Subject: Folding camera quadcopter for field observation

Hello,

We equip wildlife wardens who watch nests and deer from the edge of woodland. They carry everything in on foot. We need a folding electric camera quadcopter in a drab colour that does not stand out against vegetation, 100 a year.

It carries only our forward-looking camera module: a 19 mm cube with an M12 lens, an M2 thread in each side and a 12 V supply. It must fly on the packs we already own: 22.2 V, 13 Ah, 60 x 72 x 190 mm, 1.5 kg, with an XT90-S lead. Our ground station uses 2.4 GHz for control and 5.8 GHz for video. We want 24 minutes of hover on one pack, no more than 5.5 kg ready to fly, and a full lift of at least 1.8 times the weight for gusts.

Folded, with its propellers on, it must go into a case of 800 x 600 x 300 mm inside. Unfolded, it must take off from a clearing 1.25 m square. One person unfolds it and changes the pack without tools, and it must stand by itself at every stage of folding. A push of 30 N sideways at a motor must not fold an arm, and it should be plain to see whether an arm is secured. The motors must not start while somebody is handling it.

It lands on rough ground at up to 0.8 m/s and must stand clear of grass 40 mm high. It will be caught in drizzle now and then.

We are aiming at a build cost of about €2,500 each, including a share of any tooling spread over the first year's aircraft.

Kind regards

---

**One pack, 24 minutes**

The pack holds 22.2 V x 13 Ah = 289 Wh. If I use 83% of it, 24 minutes leaves 600 W for hover. I take 4.7 kg as the design mass, so each of the four rotors lifts 11.5 N.

A 15-inch folding propeller sweeps a disc 388 mm across. At 11.5 N its ideal power is about 73 W, or 291 W for four, so 600 W asks for 48% overall efficiency. A 13-inch propeller would need 342 W ideal and 57%, which I don't expect to reach. A 17-inch one hovers on less, but torque at equal speed grows with the fifth power of diameter: 0.46 N m becomes about 0.86, past the 0.5 N m peak of a 4116 motor wound for that speed.

So I take 15-inch blades on a bought 4116 outrunner, 400 rpm/V and 500 W, driven directly. At 7,200 rpm I expect 25 N, 0.46 N m and 20 A a rotor. Hover needs about 0.46 x 11.5/25 = 0.21 N m against 0.35 rated.

**Arms on two storeys**

The case decides the layout. The motors sit 338 mm out from the hinges. The front arms fold rearward by 125° and the rear ones forward by 92°, and seen from above the folded tubes cross. With all four at one height they would collide. So the front tubes run at 195 mm above the ground, over the nose, and the rear ones at 95 mm, under the tail. Folded, the rear rotors' screw heads reach 145 mm and the front tubes' undersides are at 182 mm, which leaves 37 mm. The rear arms stop at 92° because a tube folded parallel to the body would run into the rear landing leg.

With the blades in line with the arms, the folded aircraft measures 696 x 532 x 245 mm.

The arms are bought woven carbon tube, 25 x 23 mm. Full lift bends the tube at its socket with 25 N x 298 mm = 7.5 N m. Its section modulus is 435 mm³, so that is 17 MPa, and the motor rises 0.7 mm at an assumed 60 GPa. A 16 x 14 mm tube would bend four times as far.

**A hinge that cannot slip**

The 30 N push makes 30 x 338 = 10.1 N m about the hinge. A friction clamp acting on the bush flanges, at a mean radius of 6.5 mm on two faces and with friction of 0.2, would need about 3.9 kN, far more than a thumb screw gives. I use a sprung plunger under the lower bracket plate instead. Its straight 6.96 mm nose enters a seat in the arm's root 26.5 mm from the front hinge, or 31 mm from the rear one. The front pin carries 10,140/26.5 = 383 N, which is 10 MPa in shear. A straight nose has no slope for that force to push it out by. A knob that hangs low shows an arm that is not locked.

The price is play. The nose has 0.04 mm in its seat and 0.04 mm in its housing, and the arm multiplies that to 1.0 mm at a front motor; the 0.05 mm between post and bushes can add about 0.6 mm. I accept it and have the pin hardened and ground so that it doesn't grow quickly.

Each root turns in two flanged acetal bushes on a 10 mm post between two 3 mm plates. The post's shoulders set the gap at 30.2 mm, and the 28 mm root with its two 1 mm flanges leaves 0.2 mm of end play.

**A box around the pack**

The pack is 60 mm wide, so the frame's side plates stand 66 mm apart, with foam cheeks. Cross spacers in rubber sleeves stop it fore and aft. I size them for a 10 g stop, which is 147 N on each pair.

The front arms pull on the nose and the rear arms on the tail, so the frame is twisted whenever the two pairs lift unevenly from side to side. An open channel of 2 mm sheet is weak in twist. I close it with a 1 mm keel plate 12 mm below the tray, between two leg beams. The closed cell is 68 x 13.5 mm, and by the thin-wall formula it is about sixty times stiffer than the open channel. That ignores holes and joints, but it settles the question.

The cost aim decides the processes. Five shell pieces would each need a mould, and 100 aircraft would have to pay for them in a year. So the shell is sintered PA12, 1.5 mm thick, painted olive; ribs, screw bosses and vents cost no tooling. The frame and bracket plates are laser-cut: 7075 for side and bracket plates, 6061 for tray and keel. Bulkheads, root sockets, motor mounts and feet are milled from 6061. The two leg beams are milled from 7075, because they carry the landing in bending. Spacers and posts are turned. Each root socket carries the lock seats of both a front and a rear arm, so two mirror-image sockets serve all four arms.

**Standing and landing in grass**

Each side has a bent skid of 5 mm stainless spring rod, on the ground from 127 mm ahead of the centre of mass to 135 mm behind it. A bought oil damper with a coil spring holds the front. At the rear the rod doubles back as a heel, which is the spring there.

The front carries 88/225 of the weight, 18 N. A strut's spring starts at 17 N, so the front stands without sagging. Landing at 0.8 m/s brings the front 0.59 J plus 0.25 J of further drop. The two springs store (17 + 50)/2 x 15 mm = 0.5 J each, before the dampers do anything.

The rear heels take 0.46 J each. I estimate their stiffness at 37 N/mm, which gives some 180 N, so I size the rear legs for 200 N a side. That puts 200 x 57 = 11.4 N m into the rod, or 930 MPa, and about 1,140 MPa inside the heel's 10 mm bend. Only spring-hard rod will do, and its yield strength must be checked against that.

**Leads, building and service**

Two power leads and a signal pair run through each tube to a 40 A speed controller under the motor. They are gripped in a gland at the bracket and a clamp at the tube's root, and the loop between them wraps the hinge boss as the arm folds. The compass rides far forward, away from the power leads, and the satellite receiver sits above the metal in the tail.

The frame is joined first, then the board and tail fairing, the avionics, and each bracket with its finished arms. The arms plug in, the nose and belly go on, then landing gear, propellers and pack. For a pack change, one thumb screw frees the canopy and two straps and one plug free the pack. A motor comes off by four screws once the pod cover is off, the speed controller is unscrewed and the phase plug, which is too wide for the lead hole, is unsoldered.

**Against the brief**

The model that follows still lacks the changes I ask for here. They must be made before its release.

- Mass, 5.5 kg: not shown. The design mass is 4.7 kg, but my estimate piece by piece comes nearer 5.0 kg, so it must be weighed.
- Hover, 24 minutes: to be tested. It holds only at 600 W, and at 5.0 kg that needs 53% efficiency. This is the weakest promise here.
- Lift, 1.8 times the weight: 100 N against 46 N is 2.2, to be tested on a thrust stand.
- Case: met at 696 x 532 x 245 mm. Clearing: met at 1,082 x 1,108 mm over the discs.
- Camera, pack and radio bands: met, with a 19 mm cradle, M2 screws and 12 V, a bay of 64 x 196 mm for the 60 x 190 mm pack, and radios at 2.4 and 5.8 GHz.
- No tools: met, with pull knobs, a thumb screw, straps and a plug. Standing while it is folded: I estimate that the centre of mass stays over the skids in either order, even without the pack; to be tested.
- Push of 30 N: met by calculation, with 19 MPa on the pin's aluminium seat, which yields at about 275 MPa. Visible locking: not shown in front, where an unlocked knob hangs only 4 mm lower, black on black; each housing needs a coloured band that a locked knob covers. It is missed at the rear, where the knobs hang under the tail and the user must crouch to see them. The rear locks must move to the top of their bracket. Their seats are in the undersides of the arms, so the root sockets and the lock plate must be turned over too; how they then fit beside the tail has to be worked out.
- No accidental start: partly met by the button in the belly, which blocks the motor outputs until it is pressed, and by the flight controller's settings. With the button alone, only the radio command would hold the motors while the user still crouches beside them. So the outputs come free only 30 s after the press; walking 10 m clear at 1 m/s takes 10 s of that. They are blocked again as soon as the motors stop after a landing, or if no take-off follows within 60 s. While they are free only the radio command holds them, so nobody may go near. Nothing on the aircraft shows this yet, so it stays open until a buzzer is added to warn of it on the ground.
- Landing at 0.8 m/s: the front is met by calculation for a level landing, with 0.89 J at 5.0 kg against 1.0 J. If one heel takes the rear's whole 0.97 J, it sees some 270 N, past my 200 N, so the heel must be made longer to soften it, and its rod thicker to bear the longer lever. The heels, and a landing on one skid first, are then to be drop-tested.
- Grass, 40 mm: met, with 55 mm under the rear lock knobs.
- Drizzle: to be tested. The shell has vents and unsealed seams, and I claim no rating. The boards need a protective coating first.
- Drab colour: met. Hull and arms are olive and black. Plain damper bodies and screw heads would glint among the leaves, so I order the dampers in black and have the outside screws, nuts, washers, pins, bushes and posts blackened, at some extra cost. Only the damper rods, the balls in their rod ends and the lock pins stay bright, because they slide, and so does the button's nut, which shows only from below, up inside its hole in the belly.
- Cost, €2,500: not costed; quotes for 100 aircraft must be added up. Sintering, laser-cut plate, bought tube and shared pieces serve it.

design.py (build123d, millimetres) builds the pieces and their assembly, and ends with product, the parts list, where each made piece names the folder of its shop programs. Its other words: bodies: what moves as one, the first standing still; joins: how the copies of a body hold; joints: a tree, each at 0 in the pose drawn; stops: copies that meet at the end of a range; loops: pins that close a linkage; springs: their two ends; cables: drawn only; order: each copy with the way it comes from, and how far; show: about six seconds of the product at work; yearly: how many are made in a year; spec: the ratings, loads, sizes and flows of such a product; drives: what moves each axis; balances: it walks, flies, swims or balances. Part 1 of 3:

FILE: design.py
"""Folding camera quadcopter with a sintered fuselage, four carbon arms and sprung skids."""

import functools
import math
from collections import namedtuple

from build123d import *

# The nose points to -y, so the aircraft's left side is +x.

# Hull. Rows: y, half width, keel, widest line
NOSE_TIP, TAIL_TIP = (-308, 120), (246, 157)
HULL_ROWS = [(-297, 21, 105, 120, 138), (-280, 35, 100, 121, 149), (-254, 50, 97, 123, 158), (-222, 63, 95, 126, 165),
             (-183, 71, 93, 130, 174), (-135, 73, 92, 136, 187), (-80, 71, 91, 143, 201), (-10, 66, 90, 149, 208),
             (60, 61, 90, 152, 211), (120, 56, 91, 155, 212), (168, 51, 97, 157, 211)]
FULLNESS = (2.6, 2.0)  # of the section below and above its widest line: 2 is an ellipse
WALL, SEAM, LIP, LIP_PLAY = 1.5, 0.4, 6, 0.3
DECK_Z, SPLIT_Z, TAIL_FLAT_Z, NOSE_LIP_Z = 167, 147, 120, 120
BELLY_Y, CANOPY_Y, TAIL_FLAT_Y = -128, -107.5, 168  # two seams on the flanks and underside, and the flat end low on the tail
COVER_Y, COVER_HALF, COVER_LONG, COVER_END, COVER_LEDGE = -140, 50, 69, -148, 7
LENS_Z, LENS_D = 133, 14
RIB_DEPTH, BELLY_RIBS, CANOPY_RIBS = 5, (-95, -20, 55), (-10, 90, 155)
NOSE_BOSSES, BELLY_BOSSES, TAIL_BOSSES = [(9, -137), (22, -218)], [(20, -95), (20, 55)], [(14, 122), (14, 152)]
BOSS_D, BOSS_SEAT, BOSS_WELL, BUTTON_Y, FINGER_HOLE, INLET_Y = 10, 2.5, 6.6, -111, 16, -200
TONGUE_X, TONGUE_L, TONGUE_H, LIP_SPAN, LIP_LEAD = (20, 34), 7.5, 4, (-30, 130), 2.4  # the canopy's hooks and lip
LATCH_AT, LATCH_TILT, LATCH_PAD, LATCH_LUG, FINGER_TAB = (245.5, 165), 12, (14, 4.5), (11, 9), (28, 16, 2.5)  # the canopy's thumb screw and grip

# Fasteners
M3, M3_CLEAR, M3_SINK, BOLT_HOLE, POD_SCREW_HOLE, PILOT_SMALL, PILOT = 3, 3.4, 6.8, 3.2, 2.4, 1.7, 2.3
M4, M4_CLEAR, M4_HEAD, M4_INSERT, M5, M5_CLEAR, M5_SINK, PITCH = 4, 4.5, 7, 5, 5, 5.3, 11.3, {3: 0.5, 4: 0.7, 5: 0.8}
SLEEVE_D, SLEEVE_BORE, SLEEVE_L, SLEEVE_EDGE, WASHER_T, M5_WASHER_T, LARGE_WASHER_T, NYLON_T = 5, 3.1, 6.2, 0.2, 0.5, 1, 1.2, 1
PIN_HOLE, HORN_PIN, HORN_PIN_L, PIN_OVERSIZE = 3, 2, 10, 0.3  # ISO 8752 spring pins
DOWEL_D, DOWEL_L, DOWEL_SEAT, DOWEL_SLIP, DOWEL_Y = 3, 8, 5.5, 3.1, 14  # ISO 2338 pins that locate the brackets

SHEET, FRAME_HALF, TRAY_Z, FRAME_LOW, FRAME_TOP = 2, 33, 113, 108, 164
TRAY_FRONT, TRAY_REAR, TABS, TAB_L, TAB_PLAY = -272, 162, (-200, -95, 10, 125), 20, 0.1
KEEL_T, KEEL_TABS = 1, (-112, -70, -25, 20, 63)  # tray, keel plate, side plates and leg beams close a box against twist
BULKHEAD_SIDE, BULKHEAD_H, BULKHEAD_TAP, WING_T, WING_HOLE, WING_PIN, WING_PIN_L = 36, 22, 10, 9, 8, 13.5, 10
BULKHEAD_WINDOW, PLATE_WINDOW, SIDE_WINDOW, SIDE_WINDOW_AT = (25, 18, 6), (25, 16, 6), (36, 22, 8), (-114, 134)
HARNESS_CLIP, HARNESS_WALL, HARNESS_Y, HARNESS_Z = (13, 28, 10), 1, (10, 98), 133.5  # harness clips: out from the side plate, high, wide
SPACER_D, SPACER_EDGE, SPACER_PITCH, END_STOP_Z, TAP_DEPTH = 6, 0.3, 26, (123, 153), 8
BATTERY, BATTERY_Y, BATTERY_END_PLAY, BUFFER_D = (60, 190, 72), 10, 3, 9  # the bay takes a pack 4 wider and 6 longer
PAD, PAD_Y, CHEEK, STRAP_W, STRAP_T, STRAP_Y, STRAP_SLOT = (56, 16, 4), (-75, -25, 45, 99), (38, 186, 1), 20, 1.2, (-46, 66), (22, 2.5)
TRIM_T, TRIM_H, TRIM_Y = 0.8, 6, (-86, 182)
BEAM_W, BEAM_H, BEAM_SCREW, BEAM_HOLE_D, LEG_TAP = 10, 12, 20, 6, 9

# Avionics
BOARD, BOARD_Y, BOARD_HOLES, STANDOFF_H = (58, 56, 1.6), 145, [(24.5, -23.5), (24.5, 12)], 15
BATTERY_SOCKET, ARM_SOCKETS, AUX_SOCKETS = (0, -21.5), {"front": (23, -6), "rear": (8, 22.5)}, [(-22, 22.5), (22, 22.5)]
BOARD_CORNER, XT90_PITCH, XT30_PITCH, MOTOR_AMPS = 3, 10.9, 5, 20
CONTROLLER_Y, CONTROLLER_PITCH, ISOLATOR_H = -183, 30.5, 10
BRIDGE_HALF, BRIDGE_H, BRIDGE_T, CRADLE_Y, CRADLE_SCREW = 26, 34, 2.5, -262, 7
CAMERA_SIDE, CAMERA_Y, VIDEO_Y, SMA_Y, SMA_D, SMA_L, STUB = 19, -272, -232, -249, 6.35, 10, (9, 32)
COMPASS_Y, ANTENNA, ANTENNA_X, ANTENNA_Z = -230, (36, 7, 1), 54, 130
SADDLE_Y, SADDLE_L, SADDLE_TOP, SADDLE_SCREW_Z = 194, 16, 187, 158
POWER_PLUG, SIGNAL_PLUG, PHASE_PLUG, PLUG_NOSE, PLUG_GRIP, SOCKET_T = (10.2, 5.2, 10), (6, 4.2, 8), (10.2, 5.2, 3), 4, 0.02, 7  # wide, thick, long
POWER_SOCKET_AT, FRONT_SIGNAL_AT, REAR_SIGNAL_AT = (-82, 140), (-82, 129.5), (154, 152)  # y and z of the mouths, on the side plates
POWER_D, MAIN_D, SIGNAL_D, AUX_D, PHASE_D, CORE_D, COAX_D = 3, 5.5, 2, 2.5, 2.4, 1.2, 1.2
ARM_LEADS = [(POWER_D, 1), (POWER_D, -1), (SIGNAL_D, 0)]  # the two poles and the signal pair, each with its lane
GLAND_X, GLAND_LANE, CLAMP_Y, CLAMP_LANE, CLAMP_L = 6, 4, 13, 3.4, 4

# Arms
ARM_L, TUBE_D, TUBE_BORE, TUBE_SEAT, SEAT_LEAD, TUBE_OFFSET = 338, 25, 23, 25.1, 0.4, 17
Station = namedtuple("Station", "x y z sweep fold bulkhead_y lock_r lock_turn")  # pivot, angle from abeam, turn to the folded seat; the lock from pivot and arm
FRONT, REAR = Station(61, -141, 195, -40, 125, -128, 26.5, -22), Station(45, 195.5, 95, 24, 92, 192, 31, 6)  # folds and locks
OVERRUN, FOLD_STOP = 0.7, 20  # both stops stand this angle beyond the lock's seats, so that the pin alone sets the arm
PLATE, PLATE_GAP, BUSH_D, BUSH_PRESS, BUSH_L, BUSH_FLANGE = 3, 30.2, 12, 0.04, 10, 1
PIVOT_D, PIVOT_HOLE, PIVOT_PLAY, PIVOT_SPIGOT_L, PIVOT_TAP = 10, 8, 0.03, 2.8, 10.5  # the post's shoulders set the gap, and so the end play
SOCKET_D, SOCKET_TOE, SOCKET_COLLAR, SOCKET_TRACK, SOCKET_END, TUBE_START, SOCKET_WAY, PIN_X = 28, -6, 4, 27, 40, 9.5, 16, 30
HINGE_R, NOTCH_R, EAR_L, EAR_SLANT, EAR_R, EAR_T, EAR_END = 8.5, 6.5, 33.5, -19, 7, 8, -1
POST_Y, TUBE_PLUG_D, TUBE_PLUG_L, TUBE_PLUG_WEB = 25, 22.7, 14, 5.6
CORE_WALL, CORE_TUBE, CORE_PEG, CORE_PEG_D = [(12, -25), (24, -15)], 9, (19, -16), 3
# Pull-knob lock under the lower plate, measured from that plate's upper face
LOCK_BORE, LOCK_D, LOCK_SEAT, LOCK_TIP, LOCK_LEAD, LOCK_LEAD_ANGLE, LOCK_BODY, LOCK_STEM, LOCK_TRAVEL = 7, 6.96, 4.7, 5.2, 1.2, 30, 7.5, 4, 4.5
LOCK_HOLE, LOCK_FLANGE, LOCK_FLANGE_T, LOCK_SCREW, LOCK_END, LOCK_SPRING_BORE, LOCK_STEM_HOLE = 10, 22, 2, 8, 19.5, 6, 4.2
KNOB_D, KNOB_T, KNOB_SKIRT, KNOB_SKIRT_L, KNOB_BORE, LOCK_RELIEF = 18, 5, 13.5, 8, 10.5, (2.3, 1.2)
LOCK_SPRING = dict(wire=0.6, outer=5.8, active_coils=6, free_length=14.5, fitted_length=11)
FRONT_TOP = [(38, -109.5, 30), (58, -124, 30), (71, -141, 20), (74, -178, 4), (43, -169, 30), (24, -159, 30)]
FRONT_LOWER = [(38, -109.5, 30), (76, -120, 14), (99, -144, 12), (98, -161, 12), (81, -176, 5), (66, -176, 20), (43, -167, 30), (24, -159, 30)]
REAR_TOP = [(50, 172, 12), (55, 200, 20), (73, 222, 5), (68, 233, 4), (24, 223, 8), (14, 219, 8)]
REAR_LOWER = [(55, 168, 10), (70, 191, 14), (93, 223, 6), (86, 241, 4), (24, 223, 8), (14, 219, 8)]

# Motor pods, about the motor's axis at the height of the tube
POD_D, POD_H, DISC_T, POD_SCREW_R, TUBE_END = 58, 18, 4, 26.2, -29
NECK_FACE, NECK_BACK, NECK_TOP, NECK_ROUND, NECK_D, NECK_FLAT, NECK_END, NECK_FILLET, BOLT_X = -24.5, -34, 17, 10, 28, 13.5, -58, 5.5, -43
NECK_WAY, NECK_WAY_Z, LINER, AIR_HOLE, AIR_R, LEAD_HOLE = (17, 11), -6, 0.8, 8, 16.5, 10
SPEED_BOX, SPEED_X, SPEED_SCREW, SPEED_EAR, TAPE_T = (18, 26, 11), 1, 18.5, 2.5, 1
SPEED_INLET, SPEED_OUTLET, PHASE_PITCH = (3.5, -6.5), (-10.5, -8), 2.7  # y and z of the controller's sockets

# Motors, from the face of the mount upward
MOTOR_D, MOTOR_PCD, BASE_D, BASE_T, STATOR_D, STATOR_TOP, SHAFT_D = 46, 25, 44, 5, 40, 24, 5
CAN_Z, CAN_STEP, CAN_BORE, CAP_Z, BELL_CEILING, BELL_RIM, BELL_TOP, BELL_SEAT, BELL_TAP = 6, 13, 41, 24, 30, 31, 33, 26, 6
VENTS, VENT, VENT_Z, MOTOR_PILOT, TOP_RPM = 24, (3.8, 3.2), 27.6, (6.98, 2.5), 7200

# Propellers
BLADE_PIVOT, HUB_W, HUB_T, HUB_BLOCK, HUB_BLOCK_H, HUB_SCREW, HUB_PILOT, HUB_BOSS, HUB_BLEND = 24, 14, 3.5, 17.5, 6, 8, 7, 20, 6
HUB_PLATE_T, HUB_POCKET, HUB_SLOT = 1.5, (10.2, 11, 6.5), (12, 13, 6)  # pocket and slot: place, length, width
ROOT_R, ROOT_L, ROOT_T, ROOT_RIB, BLADE_HOLE, BLADE_EDGE, CAMBER = 6, 9, 4.5, (3.6, 26), 5.05, 0.8, 0.04
WAVE_D, WAVE_T, WAVE_GAP, WAVE_PRESS = 10, 0.2, SLEEVE_L - NYLON_T - ROOT_T, 0.24
# Rows: distance from the pivot, leading edge, trailing edge, height of the leading edge, angle, thickness
BLADE_ROWS = [(ROOT_L, 5.8, -5.8, 0, 0, 4.3), (16, 10.5, -7.5, 1.3, 12, 4), (22, 15, -14, 2.6, 19, 3.8), (29, 14.6, -20, 3, 21, 3.6),
              (50, 13.4, -18, 2.5, 15.6, 3.2), (75, 12, -15.7, 2, 11.8, 2.8), (105, 10.4, -12.9, 1.5, 9.1, 2.3),
              (138, 8.4, -9.7, 1, 7.2, 1.8), (170, 6.5, -6.5, 0.7, 6, 1.3)]
BLADE_STEPS = [0, 0.04, 0.15, 0.33, 0.55, 0.8, 1]  # shares of the chord
HUB_CORNER = (HUB_BLOCK - BLADE_PIVOT, HUB_W / 2)
BLADE_FOLD = round(math.degrees(math.atan2(HUB_CORNER[1], HUB_CORNER[0]) - math.asin(ROOT_R / math.hypot(*HUB_CORNER))), 1)

# Landing gear. In a leg's own frame z rises from the skid along the leg, and x points outward
TRACK, SPLAY, STRUT_Y, LEG_Y, SKID_D, SKID_BEND, HORN_TOP = 240, 22, -137, 88, 5, 10, 26
HEEL_Y, HEEL_RISE = 135, 2 * SKID_BEND  # the skid's heel doubles back as the rear spring, and keeps the folded aircraft off its tail
FOOT_LOW, FOOT_HALF, HORN_HOLE, HORN_PIN_Z = 12, 4, 5.1, 19
FRONT_FOOT_W, FRONT_FOOT_STEP, TONGUE_T, LOWER_EYE, UPPER_EYE = 10, 29.5, 3.5, 36.5, 116.5
EYE_D, EYE_W, BALL_D, BALL_L, BALL_COLLAR = 9, 4, 6.8, 7.2, 4.8
REAR_FOOT_W, REAR_FOOT_SCREWS, LEG_T, LEG_W, LEG_PIVOT = 14, (52, 66), 5, 22, 119  # upper end of the rear leg
LEG_HOLE, LEG_JOURNAL, LEG_JOURNAL_L, LEG_FLANGE, LEG_FLANGE_T = 10, 9.95, 5.2, 16, 2
STROKE, SPRING_SEAT, ROD_D, ROD_GUIDE = 15, 53.5, 5, 10
STRUT_SPRING = dict(wire=1.5, outer=18, active_coils=5, free_length=48, fitted_length=40.5)
STRUT_FACE = -LEG_JOURNAL_L / 2 - LARGE_WASHER_T
LEG_FACE = STRUT_FACE - FOOT_HALF - LEG_T / 2

# Each arm: station, side, direction of spin (1 anticlockwise from above), hub angle, folds of its two blades
ARMS = {"front left": (FRONT, 1, -1, 47, (0, 0)), "front right": (FRONT, -1, 1, 149, (0, 0)),
        "rear left": (REAR, 1, 1, 114, (-33, 0)), "rear right": (REAR, -1, -1, 62, (0, 5))}
SIDES = {"left": 1, "right": -1}

LOW, HIGH = (Align.CENTER, Align.CENTER, Align.MIN), (Align.CENTER, Align.CENTER, Align.MAX)
CUT, KEEP = Mode.SUBTRACT, Mode.INTERSECT
TRAY_TOP, KEEL_TOP, KEEL_Z = TRAY_Z + SHEET, TRAY_Z - BEAM_H, TRAY_Z - BEAM_H - KEEL_T
FRAME_OUT, TAIL_Y = FRAME_HALF + SHEET, LEG_Y - BEAM_W / 2 - LIP_PLAY
BOARD_Z, STRAP_LOW = TRAY_TOP + STANDOFF_H, TRAY_TOP + STRAP_T + 0.2
PLATE_OUT = PLATE_GAP / 2 + PLATE
END_STOPS = [(BATTERY_Y + end * ((BATTERY[1] + BUFFER_D) / 2 + BATTERY_END_PLAY), z) for end in (-1, 1) for z in END_STOP_Z]
WING_Z = BULKHEAD_H - WING_T / 2
WING_SCREWS, WING_PINS = ([(s.bulkhead_y + dy, s.z + way * (PLATE_OUT + WING_Z)) for s, way in ((FRONT, -1), (REAR, 1)) for dy in (-at, at)] for at in (WING_HOLE, WING_PIN))


# Helpers

def both(points):
    """The points and their mirror images across x = 0."""
    return [(side * x, *rest) for x, *rest in points for side in (1, -1)]


def square(pitch, y=0):
    return both([(pitch / 2, y - pitch / 2), (pitch / 2, y + pitch / 2)])


def polar(radius, angle):
    return radius * math.cos(math.radians(angle)), radius * math.sin(math.radians(angle))


def circle_of(radius, count, start=0):
    return [polar(radius, start + 360 * k / count) for k in range(count)]


def block(x=(-400, 400), y=(-400, 400), z=(-400, 400)):
    return Solid.make_box(x[1] - x[0], y[1] - y[0], z[1] - z[0], Plane((x[0], y[0], z[0])))


def rod(d, start, way, length):
    return Solid.make_cylinder(d / 2, length, Plane(start, z_dir=way))


def rounded(corners):
    """A face through corners (x, y, radius)."""
    face = Face(Wire.make_polygon([c[:2] for c in corners]))
    face = face if face.normal_at().Z > 0 else -face
    for x, y, radius in corners:
        if radius:
            face = face.fillet_2d(radius, [face.vertices().sort_by_distance((x, y, 0))[0]])
    return face


def symmetric(half):
    return rounded(half + [(-x, y, r) for x, y, r in reversed(half)])


def turned(profile):
    """A piece revolved about z from its half section (r, z)."""
    with BuildPart() as piece:
        with BuildSketch(Plane.XZ):
            add(rounded([(r, z, 0) for r, z in profile]))
        revolve(axis=Axis.Z)
    return piece.part


def ring(outer, bore, length, edge=0):
    with BuildPart() as piece:
        Cylinder(outer / 2, length, align=LOW)
        if edge:
            chamfer(piece.edges().filter_by(GeomType.CIRCLE), edge)
        if bore:
            Cylinder(bore / 2, length, align=LOW, mode=CUT)
    return piece.part


def drilled(d, start, way, depth, mouth=()):
    """A blind hole that ends in the drill's point."""
    outline = [(0, 0), *(mouth or [(d / 2, 0)]), (d / 2, depth), (0, depth + 0.3 * d)]
    return Solid.revolve(Face(Wire.make_polygon([(r, 0, z) for r, z in outline])), 360, Axis.Z).moved(Plane(start, z_dir=way).location)


def tapped(start, way, depth, d=M3):
    """A blind thread at its major diameter, with the tap drill running on past it."""
    core = d - PITCH[d]
    return drilled(core, start, way, depth + 4 * PITCH[d], [(d / 2, 0), (d / 2, depth), (core / 2, depth)])


def smooth(xs, values, x):
    """A curve through the values that never overshoots them."""
    rates = [(b - a) / (q - p) for a, b, p, q in zip(values, values[1:], xs, xs[1:])]
    slopes = [rates[0], *(2 * p * q / (p + q) if p * q > 0 else 0 for p, q in zip(rates, rates[1:])), rates[-1]]
    k = max(i for i in range(len(rates)) if xs[i] <= x)
    h = xs[k + 1] - xs[k]
    t = (x - xs[k]) / h
    return (1 - t) ** 2 * ((1 + 2 * t) * values[k] + t * h * slopes[k]) + t * t * ((3 - 2 * t) * values[k + 1] + (t - 1) * h * slopes[k + 1])


# Hull

@functools.cache
def hull_row(y):
    """Half width, widest line, depth and height at y. The tail closes as an ellipse."""
    (last_y, *last), (tail_y, tail_z) = HULL_ROWS[-1], TAIL_TIP
    tail = [(last_y + (tail_y - last_y) * math.sin(t), *(m + (v - m) * math.cos(t) for v, m in zip(last, (0, tail_z, tail_z, tail_z)))) for t in (0.5, 1, math.pi / 2)]
    ys, halves, keels, mids, crowns = zip((NOSE_TIP[0], 0, *[NOSE_TIP[1]] * 3), *HULL_ROWS, *tail)
    radii = (halves, [m - k for m, k in zip(mids, keels)], [c - m for m, c in zip(mids, crowns)])
    half, depth, height = (math.sqrt(smooth(ys, [r * r for r in column], y)) for column in radii)
    return half, smooth(ys, mids, y), depth, height


def hull_point(y, turn):
    half, mid, depth, height = hull_row(y)
    c, s = math.cos(turn), math.sin(turn)
    full = FULLNESS[s > 0]
    reach = (abs(c) ** full + abs(s) ** full) ** (-1 / full)
    return Vector(half * reach * c, y, mid + (height if s > 0 else depth) * reach * s)


@functools.cache
def skin(depth=0.0, stations=36, around=24):
    """The hull as one lofted solid, set in by depth."""
    sections, step = [], 0.01
    for k in range(stations):
        y = NOSE_TIP[0] + (TAIL_TIP[0] - NOSE_TIP[0]) * (1 - math.cos(math.pi * (k + 0.25) / (stations - 0.5))) / 2
        points = []
        for turn in (2 * math.pi * j / around - math.pi / 2 for j in range(around)):
            along, across = hull_point(y + step, turn) - hull_point(y - step, turn), hull_point(y, turn + step) - hull_point(y, turn - step)
            points.append(hull_point(y, turn) - along.cross(across).normalized() * depth)
        if k in (0, stations - 1):
            points = [Vector(p.X, points[0].Y, p.Z) for p in points]
        sections.append(Wire(Edge.make_spline(points, periodic=True, parameters=list(range(around + 1)))))
    return Solid.make_loft(sections)


def within(depth, *shapes):
    """What lies of the shapes inside the hull, depth under its skin."""
    return [part for shape in shapes for part in (skin(depth) & shape).solids()]


def cover_outline(inset):
    with BuildSketch() as outline:
        with Locations((0, COVER_Y)):
            Ellipse(COVER_HALF - inset, COVER_LONG - inset)
        with Locations((0, COVER_END - inset)):
            Rectangle(4 * COVER_HALF, 2 * COVER_LONG, align=(Align.CENTER, Align.MIN), mode=CUT)
    return outline.sketch.face()


def beam_way(y, open_to):
    """A notch for a leg beam, open toward a seam."""
    closed = y + math.copysign(BEAM_W / 2 + LIP_PLAY, y - open_to)
    return block(y=sorted((closed, open_to)), z=(KEEL_TOP - LIP_PLAY, TRAY_Z + LIP_PLAY))


NOSE_SEATS = both([(*at, top) for at, top in zip(NOSE_BOSSES, (KEEL_Z, TRAY_Z))])
BELLY_SEATS, TAIL_SEATS = both([(*at, KEEL_Z) for at in BELLY_BOSSES]), both([(*at, TRAY_Z) for at in TAIL_BOSSES])
LATCH = Plane((0, *LATCH_AT), z_dir=(0, *polar(1, LATCH_TILT))).location


def bosses(seats):
    return within(WALL / 2, *(rod(BOSS_D, at, (0, 0, -1), 30) for at in seats))


def wells(seats):
    """For screws from below."""
    return [rod(d, (x, y, top - below), (0, 0, -1), 30) for x, y, top in seats for d, below in ((M3_CLEAR, 0), (BOSS_WELL, BOSS_SEAT))]


def ribs(stations, z):
    slabs = [block(y=(y - WALL / 2, y + WALL / 2), z=z) for y in stations]
    return [part for slab in within(WALL / 2, *slabs) for part in (slab - skin(RIB_DEPTH)).solids()]


def make_nose_fairing():
    end, lip_end, slot = BELLY_Y - SEAM, BELLY_Y + LIP, BULKHEAD_SIDE / 2 + LIP_PLAY
    root = block(y=(end - LIP / 2, 0), z=(0, NOSE_LIP_Z))
    with BuildPart() as nose:
        add(within(0, block(y=(-400, CANOPY_Y - SEAM), z=(0, DECK_Z)) - block(y=(end, 0), z=(0, SPLIT_Z + SEAM))))
        add(within(WALL + LIP_PLAY, block(y=(end, lip_end), z=(0, NOSE_LIP_Z))))
        add(within(WALL, block(y=(-400, 0), z=(0, DECK_Z - WALL)) - root), mode=CUT)
        add(within(2 * WALL + LIP_PLAY, root), mode=CUT)
        add(bosses(NOSE_SEATS))
        add(wells(NOSE_SEATS), mode=CUT)
        add(beam_way(STRUT_Y, open_to=lip_end + 1), mode=CUT)
        add(block(x=(-slot, slot), y=(FRONT.bulkhead_y - slot, 0), z=(DECK_Z - 2 * WALL, 400)), mode=CUT)
        extrude(cover_outline(COVER_LEDGE).moved(Pos(0, 0, DECK_Z + 1)), 1 + 2 * WALL, dir=(0, 0, -1), mode=CUT)
        add(rod(LENS_D + 1.5, (0, CAMERA_Y, LENS_Z), (0, -1, 0), 50), mode=CUT)
        with BuildSketch(Plane.XY.offset(FRAME_LOW)):  # cooling inlets and the video antenna's hole
            with Locations((0, INLET_Y)), GridLocations(8, 1, 3, 1):
                SlotOverall(22, 3, rotation=90)
            with Locations((0, SMA_Y)):
                Circle(STUB[0] / 2 + 1)
        extrude(amount=-20, mode=CUT)
    return nose.part


def make_nose_cover():
    with BuildPart() as cover:
        extrude(cover_outline(0), WALL, dir=(0, 0, 1))
        chamfer(cover.edges().group_by(Axis.Z)[-1].filter_by(GeomType.ELLIPSE), 0.6)
        extrude(cover_outline(COVER_LEDGE + LIP_PLAY), 1, dir=(0, 0, -1))
    return cover.part


def make_belly():
    """It drops straight off the keel plate."""
    room = FRAME_OUT + LIP_PLAY
    with BuildPart() as belly:
        add(within(0, block(y=(BELLY_Y, TAIL_Y), z=(0, SPLIT_Z))))
        add(within(WALL, block(y=(BELLY_Y - 1, TAIL_Y + 1), z=(0, SPLIT_Z + 1))), mode=CUT)
        add(ribs(BELLY_RIBS, (0, SPLIT_Z - LIP - 1)))
        add(block(x=(-room, room), z=(KEEL_Z - LIP_PLAY, 400)), mode=CUT)
        add(bosses(BELLY_SEATS))
        add([*wells(BELLY_SEATS), rod(FINGER_HOLE, (0, BUTTON_Y, KEEL_Z), (0, 0, -1), 30)], mode=CUT)
    return belly.part


def make_tail_fairing():
    """Its notches open forward, and its post takes the canopy's thumb screw."""
    window, (lug_d, lug_l) = BULKHEAD_SIDE / 2 + LIP_PLAY, LATCH_LUG
    face = LATCH * Pos(0, 0, -LATCH_PAD[1])
    middle = (face * Pos(0, 0, -lug_l / 2)).position
    with BuildPart() as tail:
        add(within(0, block(y=(TAIL_Y + SEAM, 400), z=(0, SPLIT_Z)) - block(y=(TAIL_FLAT_Y, 400), z=(0, TAIL_FLAT_Z))))
        add(within(WALL, block(y=(TAIL_Y, 400), z=(0, SPLIT_Z + 1)) - block(y=(TAIL_FLAT_Y - WALL, 400), z=(0, TAIL_FLAT_Z + WALL))), mode=CUT)
        add(bosses(TAIL_SEATS))
        add([*wells(TAIL_SEATS), beam_way(LEG_Y, open_to=TAIL_Y)], mode=CUT)
        add(block(x=(-window, window), y=(TAIL_FLAT_Y - 2 * WALL, REAR.bulkhead_y + window), z=(TRAY_Z - LIP_PLAY, SPLIT_Z)), mode=CUT)
        add(within(WALL / 2, block(x=(-4, 4), y=(middle.Y - 3.5, middle.Y + 3.5), z=(TAIL_FLAT_Z + WALL, middle.Z))))
        with Locations(face):
            Cylinder(lug_d / 2, lug_l, align=HIGH)
            Cylinder(M4_INSERT / 2, lug_l + 2, align=HIGH, mode=CUT)
        with BuildSketch(Plane.XZ.offset(-TAIL_FLAT_Y)):  # cooling outlets
            with Locations((0, FRAME_LOW - 2)), GridLocations(8, 1, 5, 1):
                SlotOverall(8, 3, rotation=90)
        extrude(amount=2 * WALL, mode=CUT)
    return tail.part


def canopy_lip(side):
    """It tapers, and so leads the canopy in between the rims of belly and tail."""
    sections, fit_in = [], WALL + LIP_PLAY
    section = [(WALL / 2, LIP / 2), (WALL / 2, 0), (fit_in, 0), (fit_in, -1), (fit_in + LIP_LEAD, -LIP), (fit_in + LIP_LEAD + 1, -LIP), (fit_in + 2, 0), (fit_in + 1, LIP / 2)]
    for k in range(5):
        y = LIP_SPAN[0] + (LIP_SPAN[1] - LIP_SPAN[0]) * k / 4
        half, mid, depth, _ = hull_row(y)
        rim = half * (1 - (abs(mid - SPLIT_Z) / depth) ** FULLNESS[0]) ** (1 / FULLNESS[0])
        sections.append(Wire.make_polygon([(side * (rim - inset), y, SPLIT_Z + z) for inset, z in section]))
    return Solid.make_loft(sections)


TONGUE_TOP = FRONT.z - PLATE_OUT - LIP_PLAY


def make_canopy():
    """Two tongues hook under the front bracket, and a thumb screw holds the tail."""
    tongue_z = (TONGUE_TOP - TONGUE_H, TONGUE_TOP)
    with BuildPart() as canopy:
        add(within(0, block(y=(CANOPY_Y, 400), z=(SPLIT_Z, 400))))
        with BuildSketch(Plane.XY.offset(SPLIT_Z)), Locations((0, TAIL_TIP[0] - 1)):
            SlotOverall(*FINGER_TAB[:2])
        extrude(amount=FINGER_TAB[2])
        add(within(WALL, block(y=(CANOPY_Y - 1, 400), z=(SPLIT_Z - 1, 400)) - block(y=(-400, CANOPY_Y + WALL), z=(DECK_Z - WALL, 400))), mode=CUT)
        add([*ribs(CANOPY_RIBS, (SPLIT_Z + LIP, 400)), canopy_lip(1), canopy_lip(-1)])
        add(within(WALL / 2, block(y=(CANOPY_Y + WALL / 2, CANOPY_Y + LIP), z=tongue_z)))
        for start in (TONGUE_X[0], -TONGUE_X[1]):
            with BuildSketch(Plane.YZ.offset(start)):
                add(rounded([(CANOPY_Y, tongue_z[0], 0), (CANOPY_Y, TONGUE_TOP, 0), (CANOPY_Y - TONGUE_L, TONGUE_TOP, 2), (CANOPY_Y - TONGUE_L, tongue_z[0], 1)]))
            extrude(amount=TONGUE_X[1] - TONGUE_X[0])
        with Locations(LATCH):
            Cylinder(LATCH_PAD[0] / 2, LATCH_PAD[1], align=HIGH)
            Cylinder(M4_CLEAR / 2, LATCH_PAD[1], align=HIGH, mode=CUT)
    return canopy.part


# Frame

def make_side_plate():
    """Flat: x is the aircraft's y, and y its height."""
    nose, tail, tail_low = -228, REAR.bulkhead_y + BULKHEAD_SIDE / 2, 125
    low, top, pitch = TRAY_Z + 8, FRAME_TOP - 7, 56
    with BuildPart() as plate:
        with BuildSketch():
            add(rounded([(nose, FRAME_LOW, 3), (STRUT_Y, FRAME_LOW, 0), (STRUT_Y, KEEL_TOP, 0), (LEG_Y, KEEL_TOP, 0), (LEG_Y, FRAME_LOW, 0), (142, FRAME_LOW, 10),
                         (TAIL_FLAT_Y, tail_low, 10), (tail, tail_low, 3), (tail, FRAME_TOP, 6), (-148, FRAME_TOP, 10), (-178, 145, 10), (nose, 122, 3)]))
            with Locations([(y, KEEL_TOP) for y in KEEL_TABS]):
                Rectangle(TAB_L, 2 * KEEL_T)
            with Locations((STRUT_Y, TRAY_Z), (LEG_Y, TRAY_Z)):
                Rectangle(BEAM_W + 4 * TAB_PLAY, BEAM_H, align=(Align.CENTER, Align.MAX), mode=CUT)
            with Locations([(y, TRAY_Z - TAB_PLAY) for y in TABS]):
                Rectangle(TAB_L + 4 * TAB_PLAY, SHEET + 4 * TAB_PLAY, align=(Align.CENTER, Align.MIN), mode=CUT)
            with Locations([(y, STRAP_LOW - STRAP_SLOT[1] / 2) for y in STRAP_Y]):
                SlotOverall(STRAP_SLOT[0] + STRAP_SLOT[1], STRAP_SLOT[1], mode=CUT)
            for k in range(-1, 3):
                y, (base, tip) = BATTERY_Y + k * pitch * 0.6, (low, top) if k % 2 else (top, low)
                add(rounded([(y - pitch / 2 + 2, base, 3), (y + pitch / 2 - 2, base, 3), (y, tip, 3)]), mode=CUT)
            with Locations(SIDE_WINDOW_AT):
                RectangleRounded(*SIDE_WINDOW, mode=CUT)
            with Locations(*END_STOPS, *WING_SCREWS, (SADDLE_Y, SADDLE_SCREW_Z)):
                Circle(M3_CLEAR / 2, mode=CUT)
            with Locations(WING_PINS):
                Circle(PIN_HOLE / 2, mode=CUT)
        extrude(amount=SHEET)
    return plate.part


BOARD_SCREWS = [(x, BOARD_Y + y) for x, y in both(BOARD_HOLES)]
BEAM_SCREWS = both([(BEAM_SCREW, STRUT_Y), (BEAM_SCREW, LEG_Y)])
PRINT_SCREWS = both([(CRADLE_SCREW, CRADLE_Y), (BRIDGE_HALF, CONTROLLER_Y)])
CLINCH_HOLE, TRAY_NUTS, KEEL_NUTS = 4.2, both(NOSE_BOSSES[1:] + TAIL_BOSSES), both(BELLY_BOSSES)  # M3 self-clinching nuts


def make_tray():
    half = FRAME_HALF - TAB_PLAY
    with BuildPart() as tray:
        with BuildSketch():
            add(symmetric([(16, TRAY_FRONT, 5), (half, TRAY_FRONT + 32, 10), (half, TRAY_REAR, 3)]))
            with Locations([(0, y) for y in TABS]):
                Rectangle(2 * FRAME_OUT, TAB_L)
            for d, points in ((20, [(0, CONTROLLER_Y)]), (12, [(0, BUTTON_Y)]), (SMA_D + 2, [(0, SMA_Y)]), (CLINCH_HOLE, TRAY_NUTS),
                              (M3_CLEAR, BOARD_SCREWS + BEAM_SCREWS + PRINT_SCREWS + square(CONTROLLER_PITCH, CONTROLLER_Y))):
                with Locations(points):
                    Circle(d / 2, mode=CUT)
        extrude(amount=SHEET)
    return tray.part


def make_keel_plate():
    """It is screwed under both leg beams, and keyed and bonded to the side plates."""
    with BuildPart() as keel:
        with BuildSketch():
            add(symmetric([(FRAME_OUT, STRUT_Y - BEAM_W / 2, 2), (FRAME_OUT, LEG_Y + BEAM_W / 2, 2)]))
            with Locations(both([(FRAME_OUT, y) for y in KEEL_TABS])):
                Rectangle(2 * (SHEET + TAB_PLAY), TAB_L + 4 * TAB_PLAY, mode=CUT)
            for d, points in ((7.2, [(0, BUTTON_Y)]), (CLINCH_HOLE, KEEL_NUTS), (M3_CLEAR, BEAM_SCREWS + both(NOSE_BOSSES[:1]))):
                with Locations(points):
                    Circle(d / 2, mode=CUT)
        extrude(amount=KEEL_T)
    return keel.part


def bulkhead_outline():
    return symmetric([(FRAME_HALF, -BULKHEAD_SIDE / 2, 1), (FRAME_HALF, BULKHEAD_SIDE / 2, 1)])


def on_wings(at):
    return both([(FRAME_HALF, -at, -WING_Z), (FRAME_HALF, at, -WING_Z)])


def dowels(y=0):
    return [(0, y - DOWEL_Y), (0, y + DOWEL_Y)]


def make_bulkhead():
    """The bracket plate lies on z = 0. The wings go between the side plates: screws clamp them, and pins carry the shear."""
    with BuildPart() as bulkhead:
        extrude(bulkhead_outline(), -BULKHEAD_H)
        add([block(x=x, z=(WING_T - BULKHEAD_H, 0)) for x in ((BULKHEAD_SIDE / 2, 400), (-400, -BULKHEAD_SIDE / 2))], mode=CUT)
        with BuildSketch():
            RectangleRounded(*BULKHEAD_WINDOW)
        extrude(amount=-BULKHEAD_H, mode=CUT)
        add([tapped((x, y, 0), (0, 0, -1), BULKHEAD_TAP) for x, y in square(SPACER_PITCH)], mode=CUT)
        add([drilled(DOWEL_D, (x, y, 0), (0, 0, -1), DOWEL_SEAT + 0.5) for x, y in dowels()], mode=CUT)
        add([tapped(at, (-at[0], 0, 0), TAP_DEPTH) for at in on_wings(WING_HOLE)], mode=CUT)
        add([drilled(PIN_HOLE, at, (-at[0], 0, 0), WING_PIN_L) for at in on_wings(WING_PIN)], mode=CUT)
    return bulkhead.part


def tapped_post(length):
    with BuildPart() as post:
        add(ring(SPACER_D, 0, length, SPACER_EDGE))
        add([tapped((0, 0, 0), (0, 0, 1), TAP_DEPTH), tapped((0, 0, length), (0, 0, -1), TAP_DEPTH)], mode=CUT)
    return post.part


def make_frame_spacer():
    return tapped_post(2 * FRAME_HALF)


def make_stop_post():
    return tapped_post(PLATE_GAP)


def make_bracket_spacer():
    return ring(SPACER_D, M3_CLEAR, PLATE_GAP, SPACER_EDGE)


def leg_frame(side, y, up=0, out=0):
    return Pos(side * TRACK / 2, y, SKID_D / 2) * Rot(0, 0, 90 - 90 * side) * Rot(0, -SPLAY, 0) * Pos(out, 0, up)


def beam_pivot(front):
    """x and z of the pivot's face on a leg beam, whose top is z = 0."""
    at = leg_frame(1, 0, *((UPPER_EYE, STRUT_FACE) if front else (LEG_PIVOT, LEG_FACE))).position
    return at.X, at.Z - TRAY_Z


BEAM_HOLES = [(x, -BEAM_H / 2) for x in (-45, -35, 0, 35, 45)]


def beam_outline(front):
    x, z = beam_pivot(front)
    return symmetric([(x + (z - level) * math.tan(math.radians(SPLAY)), level, 1) for level in (0, -BEAM_H)])


def beam_taps(front):
    """For the screws of tray and keel plate and, in front, the nose fairing's."""
    return [side * x for x in (BEAM_SCREW, NOSE_BOSSES[0][0])[:1 + front] for side in (1, -1)]


def leg_beam(front):
    (x, z), lean = beam_pivot(front), math.radians(SPLAY)
    with BuildPart() as beam:
        with BuildSketch(Plane.XZ):
            add(beam_outline(front))
            with Locations(BEAM_HOLES):
                Circle(BEAM_HOLE_D / 2, mode=CUT)
        extrude(amount=BEAM_W / 2, both=True)
        add([rod(M3, (at, 0, 0), (0, 0, -1), BEAM_H) for at in beam_taps(front)], mode=CUT)
        add([tapped((side * x, 0, z), (-side * math.cos(lean), 0, -math.sin(lean)), LEG_TAP, M5) for side in (1, -1)], mode=CUT)
    return beam.part


def make_front_leg_beam():
    return leg_beam(True)


def make_rear_leg_beam():
    return leg_beam(False)


# Arm brackets

def hand(station, side):
    """1 where the tube lies on the +y side of its pivot, in the arm's own frame."""
    return side * (1 if station.sweep > 0 else -1)


def heading(station, side):
    return 90 - side * (90 - station.sweep)


def arm_frame(station, side):
    return Pos(side * station.x, station.y, station.z) * Rot(0, 0, heading(station, side))


def on_plate(station, x, y, fold=0):
    """Where a point of each arm lies on the bracket plates."""
    return [tuple((arm_frame(station, side) * Rot(0, 0, -fold * hand(station, side)) * Pos(x, y * hand(station, side))).position)[:2] for side in (1, -1)]


def posts(station):
    """The open stops, which the sockets' toes meet."""
    return on_plate(station, SOCKET_TOE - SPACER_D / 2, POST_Y, -OVERRUN)


def on_ear(along, out=0):
    """A point of the socket, measured along and out from the leading edge of its ear."""
    return tuple(Vector(polar(along, EAR_SLANT)) + Vector(polar(HINGE_R + out, EAR_SLANT - 90)))[:2]


def fold_stops(station):
    """Screw heads, which the sockets' ears meet."""
    return on_plate(station, *on_ear(FOLD_STOP, M4_HEAD / 2), station.fold + OVERRUN)


def locks(station, out=0):
    return on_plate(station, *polar(station.lock_r + out, station.lock_turn))


def lock_screws(station):
    return locks(station, LOCK_SCREW) + locks(station, -LOCK_SCREW)


def core_frame(station):
    """The core's wall faces away from the fuselage."""
    return Pos(0, station.bulkhead_y, station.z - PLATE_GAP / 2) * Rot(0, 0, 180 * (station is REAR))


FLUSH_BOLTS = square(SPACER_PITCH, FRONT.bulkhead_y)[:2]


def bracket_plate(station, half, lower):
    on_bulkhead = lower == (station is FRONT)
    holes = [(PIVOT_HOLE, on_plate(station, 0, 0)), (M3_CLEAR, posts(station) + square(SPACER_PITCH, station.bulkhead_y))]
    if lower:
        pegs = [tuple((core_frame(station) * Pos(at)).position)[:2] for at in both([CORE_PEG])]
        holes += [(LOCK_HOLE, locks(station)), (M3, lock_screws(station)), (M4, fold_stops(station)), (M3_CLEAR, pegs)]
    if on_bulkhead:
        holes += [(DOWEL_SLIP, dowels(station.bulkhead_y))]
    with BuildPart() as plate:
        with BuildSketch():
            add(symmetric(half))
            for d, points in holes:
                with Locations(points):
                    Circle(d / 2, mode=CUT)
            if on_bulkhead:
                with Locations((0, station.bulkhead_y)):
                    RectangleRounded(*PLATE_WINDOW, mode=CUT)
        extrude(amount=PLATE)
        if station is FRONT and not lower:
            with Locations([(x, y, PLATE) for x, y in FLUSH_BOLTS]):
                CounterSinkHole(M3_CLEAR / 2, M3_SINK / 2, counter_sink_angle=90)
    return plate.part


def make_front_top_plate():
    return bracket_plate(FRONT, FRONT_TOP, False)


def make_front_lock_plate():
    return bracket_plate(FRONT, FRONT_LOWER, True)


def make_rear_top_plate():
    return bracket_plate(REAR, REAR_TOP, False)


def make_rear_lock_plate():
    return bracket_plate(REAR, REAR_LOWER, True)


def make_bracket_core():
    """It closes the middle of a bracket, and keeps the four spacers in line until their bolts are in."""
    height, half, wall = PLATE_GAP - 0.2, SPACER_PITCH / 2, [*CORE_WALL[::-1], *((-x, y) for x, y in CORE_WALL)]
    with BuildPart() as core:
        with BuildSketch():
            add(Face(Wire.make_polygon(wall, close=False).offset_2d(WALL / 2)))
            with Locations((0, half), (0, -half)):
                Rectangle(SPACER_PITCH, WALL)
            Rectangle(WALL, SPACER_PITCH)
            with Locations(both([CORE_PEG])):
                Circle(CORE_PEG_D)
            with Locations(square(SPACER_PITCH)):
                Circle(CORE_TUBE / 2)
                Circle(SPACER_D / 2 + 0.1, mode=CUT)
        extrude(amount=height)
        with Locations((0, 0, 0), (0, 0, height)):
            Box(2 * WALL, PLATE_WINDOW[1] + 4, 4, mode=CUT)  # room for the lead gland's flange
        add([ring(CORE_PEG_D, 0, PLATE, 0.4).moved(Pos(x, y, 0.5 - PLATE)) for x, y in both([CORE_PEG])])
    return core.part


def pivot_post_profile():
    r, spigot, low, high = (PIVOT_D - PIVOT_PLAY) / 2, (PIVOT_HOLE - PIVOT_PLAY) / 2, -PIVOT_SPIGOT_L, PLATE_GAP + PIVOT_SPIGOT_L
    return [(0, low), (spigot - 0.3, low), (spigot, low + 0.3), (spigot, 0), (r - 0.2, 0), (r, 0.2),
            (r, PLATE_GAP - 0.2), (r - 0.2, PLATE_GAP), (spigot, PLATE_GAP), (spigot, high - 0.3), (spigot - 0.3, high), (0, high)]


def make_pivot_post():
    """Its spigots fill the holes of both plates, and a screw at each end draws the plate onto its shoulder."""
    with BuildPart() as post:
        add(turned(pivot_post_profile()))
        add([tapped((0, 0, z), (0, 0, way), PIVOT_TAP, M5) for z, way in ((-PIVOT_SPIGOT_L, 1), (PLATE_GAP + PIVOT_SPIGOT_L, -1))], mode=CUT)
    return post.part


# Arms

NOTCH_Y = HINGE_R + NOTCH_R
SOCKET_FLANK = [(-HINGE_R, -11), (SOCKET_END, TUBE_OFFSET - SOCKET_D / 2)]  # the wall that rises from the ear
OPEN_SEATS, FOLDED_SEATS = ([polar(s.lock_r, s.lock_turn + share * s.fold) for s in (FRONT, REAR)] for share in (0, 1))


def socket_outline():
    """Seen from above, before the sleeve is rounded. The leads leave by the notch between hinge boss and toe."""
    far, toe = TUBE_OFFSET + SOCKET_D / 2, NOTCH_Y + NOTCH_R
    with BuildSketch() as outline:
        add(rounded([(*on_ear(0), 0), (*on_ear(EAR_L), EAR_R), (SOCKET_END, EAR_END, 0), (SOCKET_END, far, 0), (SOCKET_TOE, far, 0), (SOCKET_TOE, toe, 2), (0, toe, 0), (0, 0, 0)]))
        Circle(HINGE_R)
        with Locations((0, NOTCH_Y)):
            Circle(NOTCH_R, mode=CUT)
    return outline.sketch.face()


def make_root_socket_a():
    """The pivot is the z axis; the tube leaves along +x on the +y side of it. The lock pin rides on the flat underside from seat to seat.
    The open seat is a full bore; the folded one is a notch in the toe, which keeps the arm from swinging open."""
    half, (near, far) = SOCKET_D / 2, SOCKET_FLANK
    with BuildPart() as socket:
        extrude(socket_outline(), half, both=True)
        with BuildSketch(Plane.XY.offset(EAR_T - half)):
            add(rounded([(*near, 0), (*far, 0), (SOCKET_END, -SOCKET_END, 0), (near[0], -SOCKET_END, 0)]))
        extrude(amount=SOCKET_D, mode=CUT)
        corners = block(x=(SOCKET_COLLAR, 400), y=(TUBE_OFFSET, 400), z=(0, 400)) + block(x=(SOCKET_TRACK, 400), y=(TUBE_OFFSET, 400))
        add(corners - rod(SOCKET_D, (0, TUBE_OFFSET, 0), (1, 0, 0), 2 * SOCKET_END), mode=CUT)
        with Locations(Plane((SOCKET_END, TUBE_OFFSET, 0), z_dir=(1, 0, 0))):
            CounterBoreHole(SOCKET_WAY / 2, TUBE_SEAT / 2, SOCKET_END - TUBE_START, SOCKET_END)
            CounterSinkHole(SOCKET_WAY / 2, TUBE_SEAT / 2 + SEAT_LEAD, SOCKET_END, counter_sink_angle=90)
        Hole(BUSH_D / 2)
        with Locations((PIN_X, TUBE_OFFSET)):
            Hole(PIN_HOLE / 2)
        add([rod(LOCK_BORE, (x, y, -half), (0, 0, 1), LOCK_SEAT) for x, y in OPEN_SEATS + FOLDED_SEATS], mode=CUT)
    return socket.part


def make_root_socket_b():
    with BuildPart() as socket:
        add(make_root_socket_a())
        mirror(about=Plane.XZ, mode=Mode.REPLACE)
    return socket.part


LOCK_THREAD = (-LOCK_END, -LOCK_END - KNOB_T)


def lock_pin_profile():
    """A straight nose bars the arm. The knob on the stem stops it on the housing's end, so nothing wedges."""
    r, stem, relief, (shoulder, end) = LOCK_D / 2, LOCK_STEM / 2, LOCK_RELIEF[0] / 2, LOCK_THREAD
    return [(0, LOCK_TIP), (r - LOCK_LEAD * math.tan(math.radians(LOCK_LEAD_ANGLE)), LOCK_TIP), (r, LOCK_TIP - LOCK_LEAD), (r, 0.3 - LOCK_BODY), (r - 0.3, -LOCK_BODY),
            (stem, -LOCK_BODY), (stem, shoulder), (relief, shoulder), (relief, shoulder - LOCK_RELIEF[1]), (M3 / 2, shoulder - LOCK_RELIEF[1]),
            (M3 / 2, end + 0.3), (M3 / 2 - 0.3, end), (0, end)]


def make_lock_pin():
    return turned(lock_pin_profile())


def lock_housing_profile():
    r, flange, bore, well, stem = (LOCK_HOLE - PIVOT_PLAY) / 2, LOCK_FLANGE / 2, LOCK_BORE / 2, LOCK_SPRING_BORE / 2, LOCK_STEM_HOLE / 2
    top, under, stop_z, floor = -0.1, -PLATE - LOCK_FLANGE_T, -LOCK_BODY - LOCK_TRAVEL, -LOCK_BODY - LOCK_SPRING["fitted_length"]
    return [(stem, -LOCK_END), (r - 0.3, -LOCK_END), (r, 0.3 - LOCK_END), (r, under), (flange, under), (flange, -PLATE), (r, -PLATE), (r, top - 0.3), (r - 0.3, top),
            (bore + 0.3, top), (bore, top - 0.3), (bore, stop_z), (well, stop_z), (well, floor), (stem, floor)]


def make_lock_housing():
    with BuildPart() as housing:
        add(turned(lock_housing_profile()))
        with Locations(both([(LOCK_SCREW, 0)])):
            Hole(M3_CLEAR / 2)
    return housing.part


def lock_knob_profile():
    (floor, end), r, skirt, top = LOCK_THREAD, KNOB_D / 2, KNOB_SKIRT / 2, KNOB_SKIRT_L - LOCK_END
    return [(M3 / 2, end), (r - 1, end), (r, end + 1), (r, floor - 0.5), (r - 0.5, floor), (skirt, floor), (skirt, top - 0.3), (skirt - 0.3, top),
            (KNOB_BORE / 2 + 0.3, top), (KNOB_BORE / 2, top - 0.3), (KNOB_BORE / 2, floor), (M3 / 2, floor)]


def make_lock_knob():
    return turned(lock_knob_profile())


def coil(wire, outer, fitted_length, **_):
    return ring(outer, outer - 2 * wire, fitted_length)


def make_lock_spring():
    return coil(**LOCK_SPRING)


def make_arm_tube():
    with BuildPart() as tube:
        add(rod(TUBE_D, (TUBE_START, 0, 0), (1, 0, 0), ARM_L + TUBE_END - TUBE_START))
        add(rod(TUBE_BORE, (0, 0, 0), (1, 0, 0), ARM_L), mode=CUT)
        for d, x in ((PIN_HOLE, PIN_X), (BOLT_HOLE, ARM_L + BOLT_X)):
            with Locations((x, 0)):
                Hole(d / 2)
    return tube.part


def make_tube_plug():
    """Its web keeps the cross bolt from crushing the tube. Both poles pass on one side of it, the signal pair on the other"""
    with BuildPart() as plug:
        add(ring(TUBE_PLUG_D, TUBE_PLUG_D - 2 * WALL, TUBE_PLUG_L, 0.4))
        with BuildSketch():
            Rectangle(TUBE_PLUG_D, TUBE_PLUG_WEB)
            Circle((TUBE_PLUG_D - WALL) / 2, mode=KEEP)
        extrude(amount=TUBE_PLUG_L)
        add(rod(BOLT_HOLE, (-TUBE_PLUG_D, 0, TUBE_PLUG_L / 2), (1, 0, 0), 2 * TUBE_PLUG_D), mode=CUT)
    return plug.part


def mount_outline():
    """Seen from above, before the sleeve is rounded."""
    with BuildSketch() as outline:
        Circle(POD_D / 2)
        with Locations((NECK_END, 0)):
            Rectangle(-NECK_END, NECK_D, align=(Align.MIN, Align.CENTER))
        fillet([v for v in outline.vertices() if NECK_BACK < v.X < 0 and abs(v.Y) > 1], NECK_FILLET)
    return outline.sketch.face()


MOTOR_SCREWS, POD_SCREWS, SPEED_SCREWS = circle_of(MOTOR_PCD / 2, 4, 45), circle_of(POD_SCREW_R, 4, 45), circle_of(SPEED_SCREW, 2, 90)
MOTOR_WAYS = [(LEAD_HOLE, [(AIR_R, 0)]), (AIR_HOLE, [(-AIR_R, 0)])]  # for the phase leads, and for air

def make_motor_mount():
    with BuildPart() as mount:
        extrude(mount_outline(), DISC_T, dir=(0, 0, 1))
        add(block(x=(-400, NECK_BACK)), mode=CUT)
        with BuildSketch(Plane.YZ.offset(NECK_BACK)):
            add(symmetric([(NECK_D / 2, -NECK_FLAT, 0), (NECK_D / 2, NECK_TOP, NECK_ROUND)]))
        extrude(amount=NECK_FACE - NECK_BACK)
        add(rod(NECK_D, (NECK_END, 0, 0), (1, 0, 0), NECK_BACK - NECK_END) & block(z=(-NECK_FLAT, NECK_FLAT)))
        end = Plane((NECK_END, 0, 0), x_dir=(0, 1, 0), z_dir=(1, 0, 0))
        with BuildSketch(end):
            Circle(TUBE_SEAT / 2)
        extrude(amount=TUBE_END - NECK_END, mode=CUT)
        add(Solid.make_cone(TUBE_SEAT / 2 + SEAT_LEAD, TUBE_SEAT / 2, SEAT_LEAD, end), mode=CUT)
        with BuildSketch(end), Locations((0, NECK_WAY_Z)):
            SlotOverall(*NECK_WAY)
        extrude(amount=NECK_FACE - NECK_END + 1, mode=CUT)
        for d, points in (*MOTOR_WAYS, (M3, SPEED_SCREWS), (POD_SCREW_HOLE, POD_SCREWS), (BOLT_HOLE, [(BOLT_X, 0)])):
            with Locations(points):
                Hole(d / 2)
        with Locations([Pos(x, y) * Rot(180, 0, 0) for x, y in MOTOR_SCREWS]):  # motor face: 4 x M3 on a 25 mm circle
            CounterSinkHole(M3_CLEAR / 2, M3_SINK / 2, counter_sink_angle=90)
    return mount.part


def make_pod_cover():
    with BuildPart() as cover:
        Cylinder(POD_D / 2, POD_H, align=HIGH)
        fillet(cover.edges().sort_by(Axis.Z)[0], 6)
        offset(amount=-WALL, openings=cover.faces().sort_by(Axis.Z)[-1])
        with BuildSketch():
            with PolarLocations(POD_SCREW_R + 2, 4, 45):
                SlotCenterToCenter(4, 5.6)
            Circle(POD_D / 2 - WALL / 2, mode=KEEP)
        extrude(amount=-11)
        add([rod(PILOT_SMALL, (x, y, 0), (0, 0, -1), 8) for x, y in POD_SCREWS], mode=CUT)
        half = NECK_D / 2 + 0.6
        add(block(x=(-400, NECK_FACE + 2.5), y=(-half, half), z=(-NECK_FLAT - LIP_PLAY, 1)), mode=CUT)
        with BuildSketch(Plane.XY.offset(-POD_H)):  # air inlets and drains
            with GridLocations(7, 1, 4, 1):
                SlotOverall(26, 2.5, rotation=90)
        extrude(amount=2 * WALL, mode=CUT)
    return cover.part


# Motors: a bought unit

def make_motor_stator():
    base, stack, bore = BASE_D / 2, STATOR_D / 2, SHAFT_D / 2 + 0.02
    with BuildPart() as stator:
        add(turned([(bore, 0), (base - 0.5, 0), (base, 0.5), (base, BASE_T - 0.5), (base - 0.5, BASE_T), (9, BASE_T), (9, CAN_Z + 2), (stack, CAN_Z + 2),
                    (stack, STATOR_TOP), (bore, STATOR_TOP)]))
        add([rod(d, (x, y, 0), (0, 0, 1), BASE_T) for d, points in (*MOTOR_WAYS, (M3, MOTOR_SCREWS)) for x, y in points], mode=CUT)
    return stator.part


def make_motor_rotor():
    """Magnet can, vented cap and shaft. The propeller's seat has 2 x M3 on a 16 mm circle."""
    r, can, shaft, pilot, top, boss = MOTOR_D / 2, CAN_BORE / 2, SHAFT_D / 2, MOTOR_PILOT[0] / 2, BELL_TOP + MOTOR_PILOT[1], STATOR_TOP + 0.1
    with BuildPart() as rotor:
        add(turned([(0, 1), (shaft, 1), (shaft, boss), (BELL_SEAT / 2, boss), (BELL_SEAT / 2, BELL_CEILING), (can, BELL_CEILING), (can, CAN_Z), (BASE_D / 2, CAN_Z),
                    (BASE_D / 2, CAN_STEP - 1), (r, CAN_STEP), (r, CAP_Z - 0.5), (r - 0.5, CAP_Z), (r, CAP_Z + 0.5), (r, BELL_RIM - 1), (r - 1, BELL_RIM),
                    (BELL_SEAT / 2, BELL_TOP), (pilot, BELL_TOP), (pilot, top - 0.4), (pilot - 0.4, top), (0, top)]))
        with Locations((0, 0, VENT_Z)), PolarLocations(r, VENTS, 180 / VENTS):
            Box(8, *VENT, mode=CUT)
        add([rod(M3, (x, y, BELL_TOP), (0, 0, -1), BELL_TAP) for x, y in both([(HUB_SCREW, 0)])], mode=CUT)
    return rotor.part


# Propellers

def hub_outline():
    with BuildSketch() as outline:
        SlotCenterToCenter(2 * BLADE_PIVOT, HUB_W)
        Circle(HUB_BOSS / 2)
        fillet([v for v in outline.vertices() if abs(v.X) < HUB_BOSS / 2], HUB_BLEND)
    return outline.sketch.face()


def make_hub():
    """The ends of the middle block stop the folding blades."""
    with BuildPart() as hub:
        extrude(hub_outline(), HUB_T + HUB_BLOCK_H, dir=(0, 0, 1))
        add([block(x=x, z=(HUB_T, 400)) for x in ((HUB_BLOCK, 400), (-400, -HUB_BLOCK))], mode=CUT)
        with BuildSketch(Plane.XY.offset(HUB_T)), Locations(both([(HUB_POCKET[0], 0)])):
            SlotOverall(*HUB_POCKET[1:])
        extrude(amount=HUB_BLOCK_H, mode=CUT)
        for d, points in ((HUB_PILOT, [(0, 0)]), (M3_CLEAR, both([(HUB_SCREW, 0)])), (M3, both([(BLADE_PIVOT, 0)]))):
            with Locations(points):
                Hole(d / 2)
    return hub.part


def make_hub_plate():
    with BuildPart() as plate:
        with BuildSketch():
            add(hub_outline())
            with Locations(both([(HUB_SLOT[0], 0)])):
                SlotOverall(*HUB_SLOT[1:], mode=CUT)
            with Locations(both([(BLADE_PIVOT, 0)])):
                Circle(M3_CLEAR / 2, mode=CUT)
        extrude(amount=HUB_PLATE_T)
    return plate.part


def blade_line(row, face):
    """Points from the leading to the trailing edge: on the upper face (1), the mean line (0) or the lower face (-1)."""
    x, lead, trail, height, angle, thick = row
    chord, points = lead - trail, []
    for f in BLADE_STEPS:
        mean = height - f * chord * math.tan(math.radians(angle)) + 4 * CAMBER * chord * f * (1 - f) * bool(angle)
        half = BLADE_EDGE / 2 + (thick - BLADE_EDGE) * 1.3 * math.sqrt(f) * (1 - f)
        points.append(Vector(x, lead - f * chord, mean + face * half))
    return points


def blade_section(row):
    upper, lower = blade_line(row, 1), blade_line(row, -1)
    return Face(Wire([Edge.make_spline(upper), Edge.make_line(upper[-1], lower[-1]), Edge.make_spline(lower[::-1]), Edge.make_line(lower[0], upper[0])]))


def make_blade_ccw():
    """The pivot is the z axis."""
    with BuildPart() as blade:
        loft([blade_section(row) for row in BLADE_ROWS], ruled=True)
        with BuildSketch():
            Circle(ROOT_R)
            Rectangle(ROOT_L, 2 * ROOT_R, align=(Align.MIN, Align.CENTER))
            Circle(BLADE_HOLE / 2, mode=CUT)
        extrude(amount=ROOT_T / 2, both=True)
        with BuildSketch(Plane.XY.offset(0.3)):
            add(rounded([(ROOT_R, 0, 0), (ROOT_RIB[1], 0, 0), (ROOT_RIB[1], ROOT_RIB[0] / 2, ROOT_RIB[0] / 2 - 0.2), (ROOT_R, ROOT_RIB[0] / 2, 0)]))
        revolve(axis=Axis((0, 0, 0.3), (1, 0, 0)))
    return blade.part


def make_blade_cw():
    with BuildPart() as blade:
        add(make_blade_ccw())
        mirror(about=Plane.XZ, mode=Mode.REPLACE)
    return blade.part


def make_pivot_sleeve():
    return ring(SLEEVE_D, SLEEVE_BORE, SLEEVE_L, SLEEVE_EDGE)


def make_wave_washer():
    """At its free height: the crests press on the hub plate, and the troughs on the blade's root at z = 0."""
    rise, crest = WAVE_GAP + WAVE_PRESS - WAVE_T, WAVE_GAP + WAVE_PRESS / 2 - WAVE_T
    wave = [(x, crest - rise * math.sin(math.pi * x / 8) ** 2) for x in range(-6, 7)]
    with BuildPart() as washer:
        with BuildSketch(Plane.XZ):
            with BuildLine():
                lower, upper = Spline(wave), Spline([(x, z + WAVE_T) for x, z in wave])
                for end in (0, 1):
                    Line(lower @ end, upper @ end)
            make_face()
        extrude(amount=WAVE_D, both=True)
        add(ring(WAVE_D, M5_CLEAR, 4).moved(Pos(0, 0, -2)), mode=KEEP)
    return washer.part
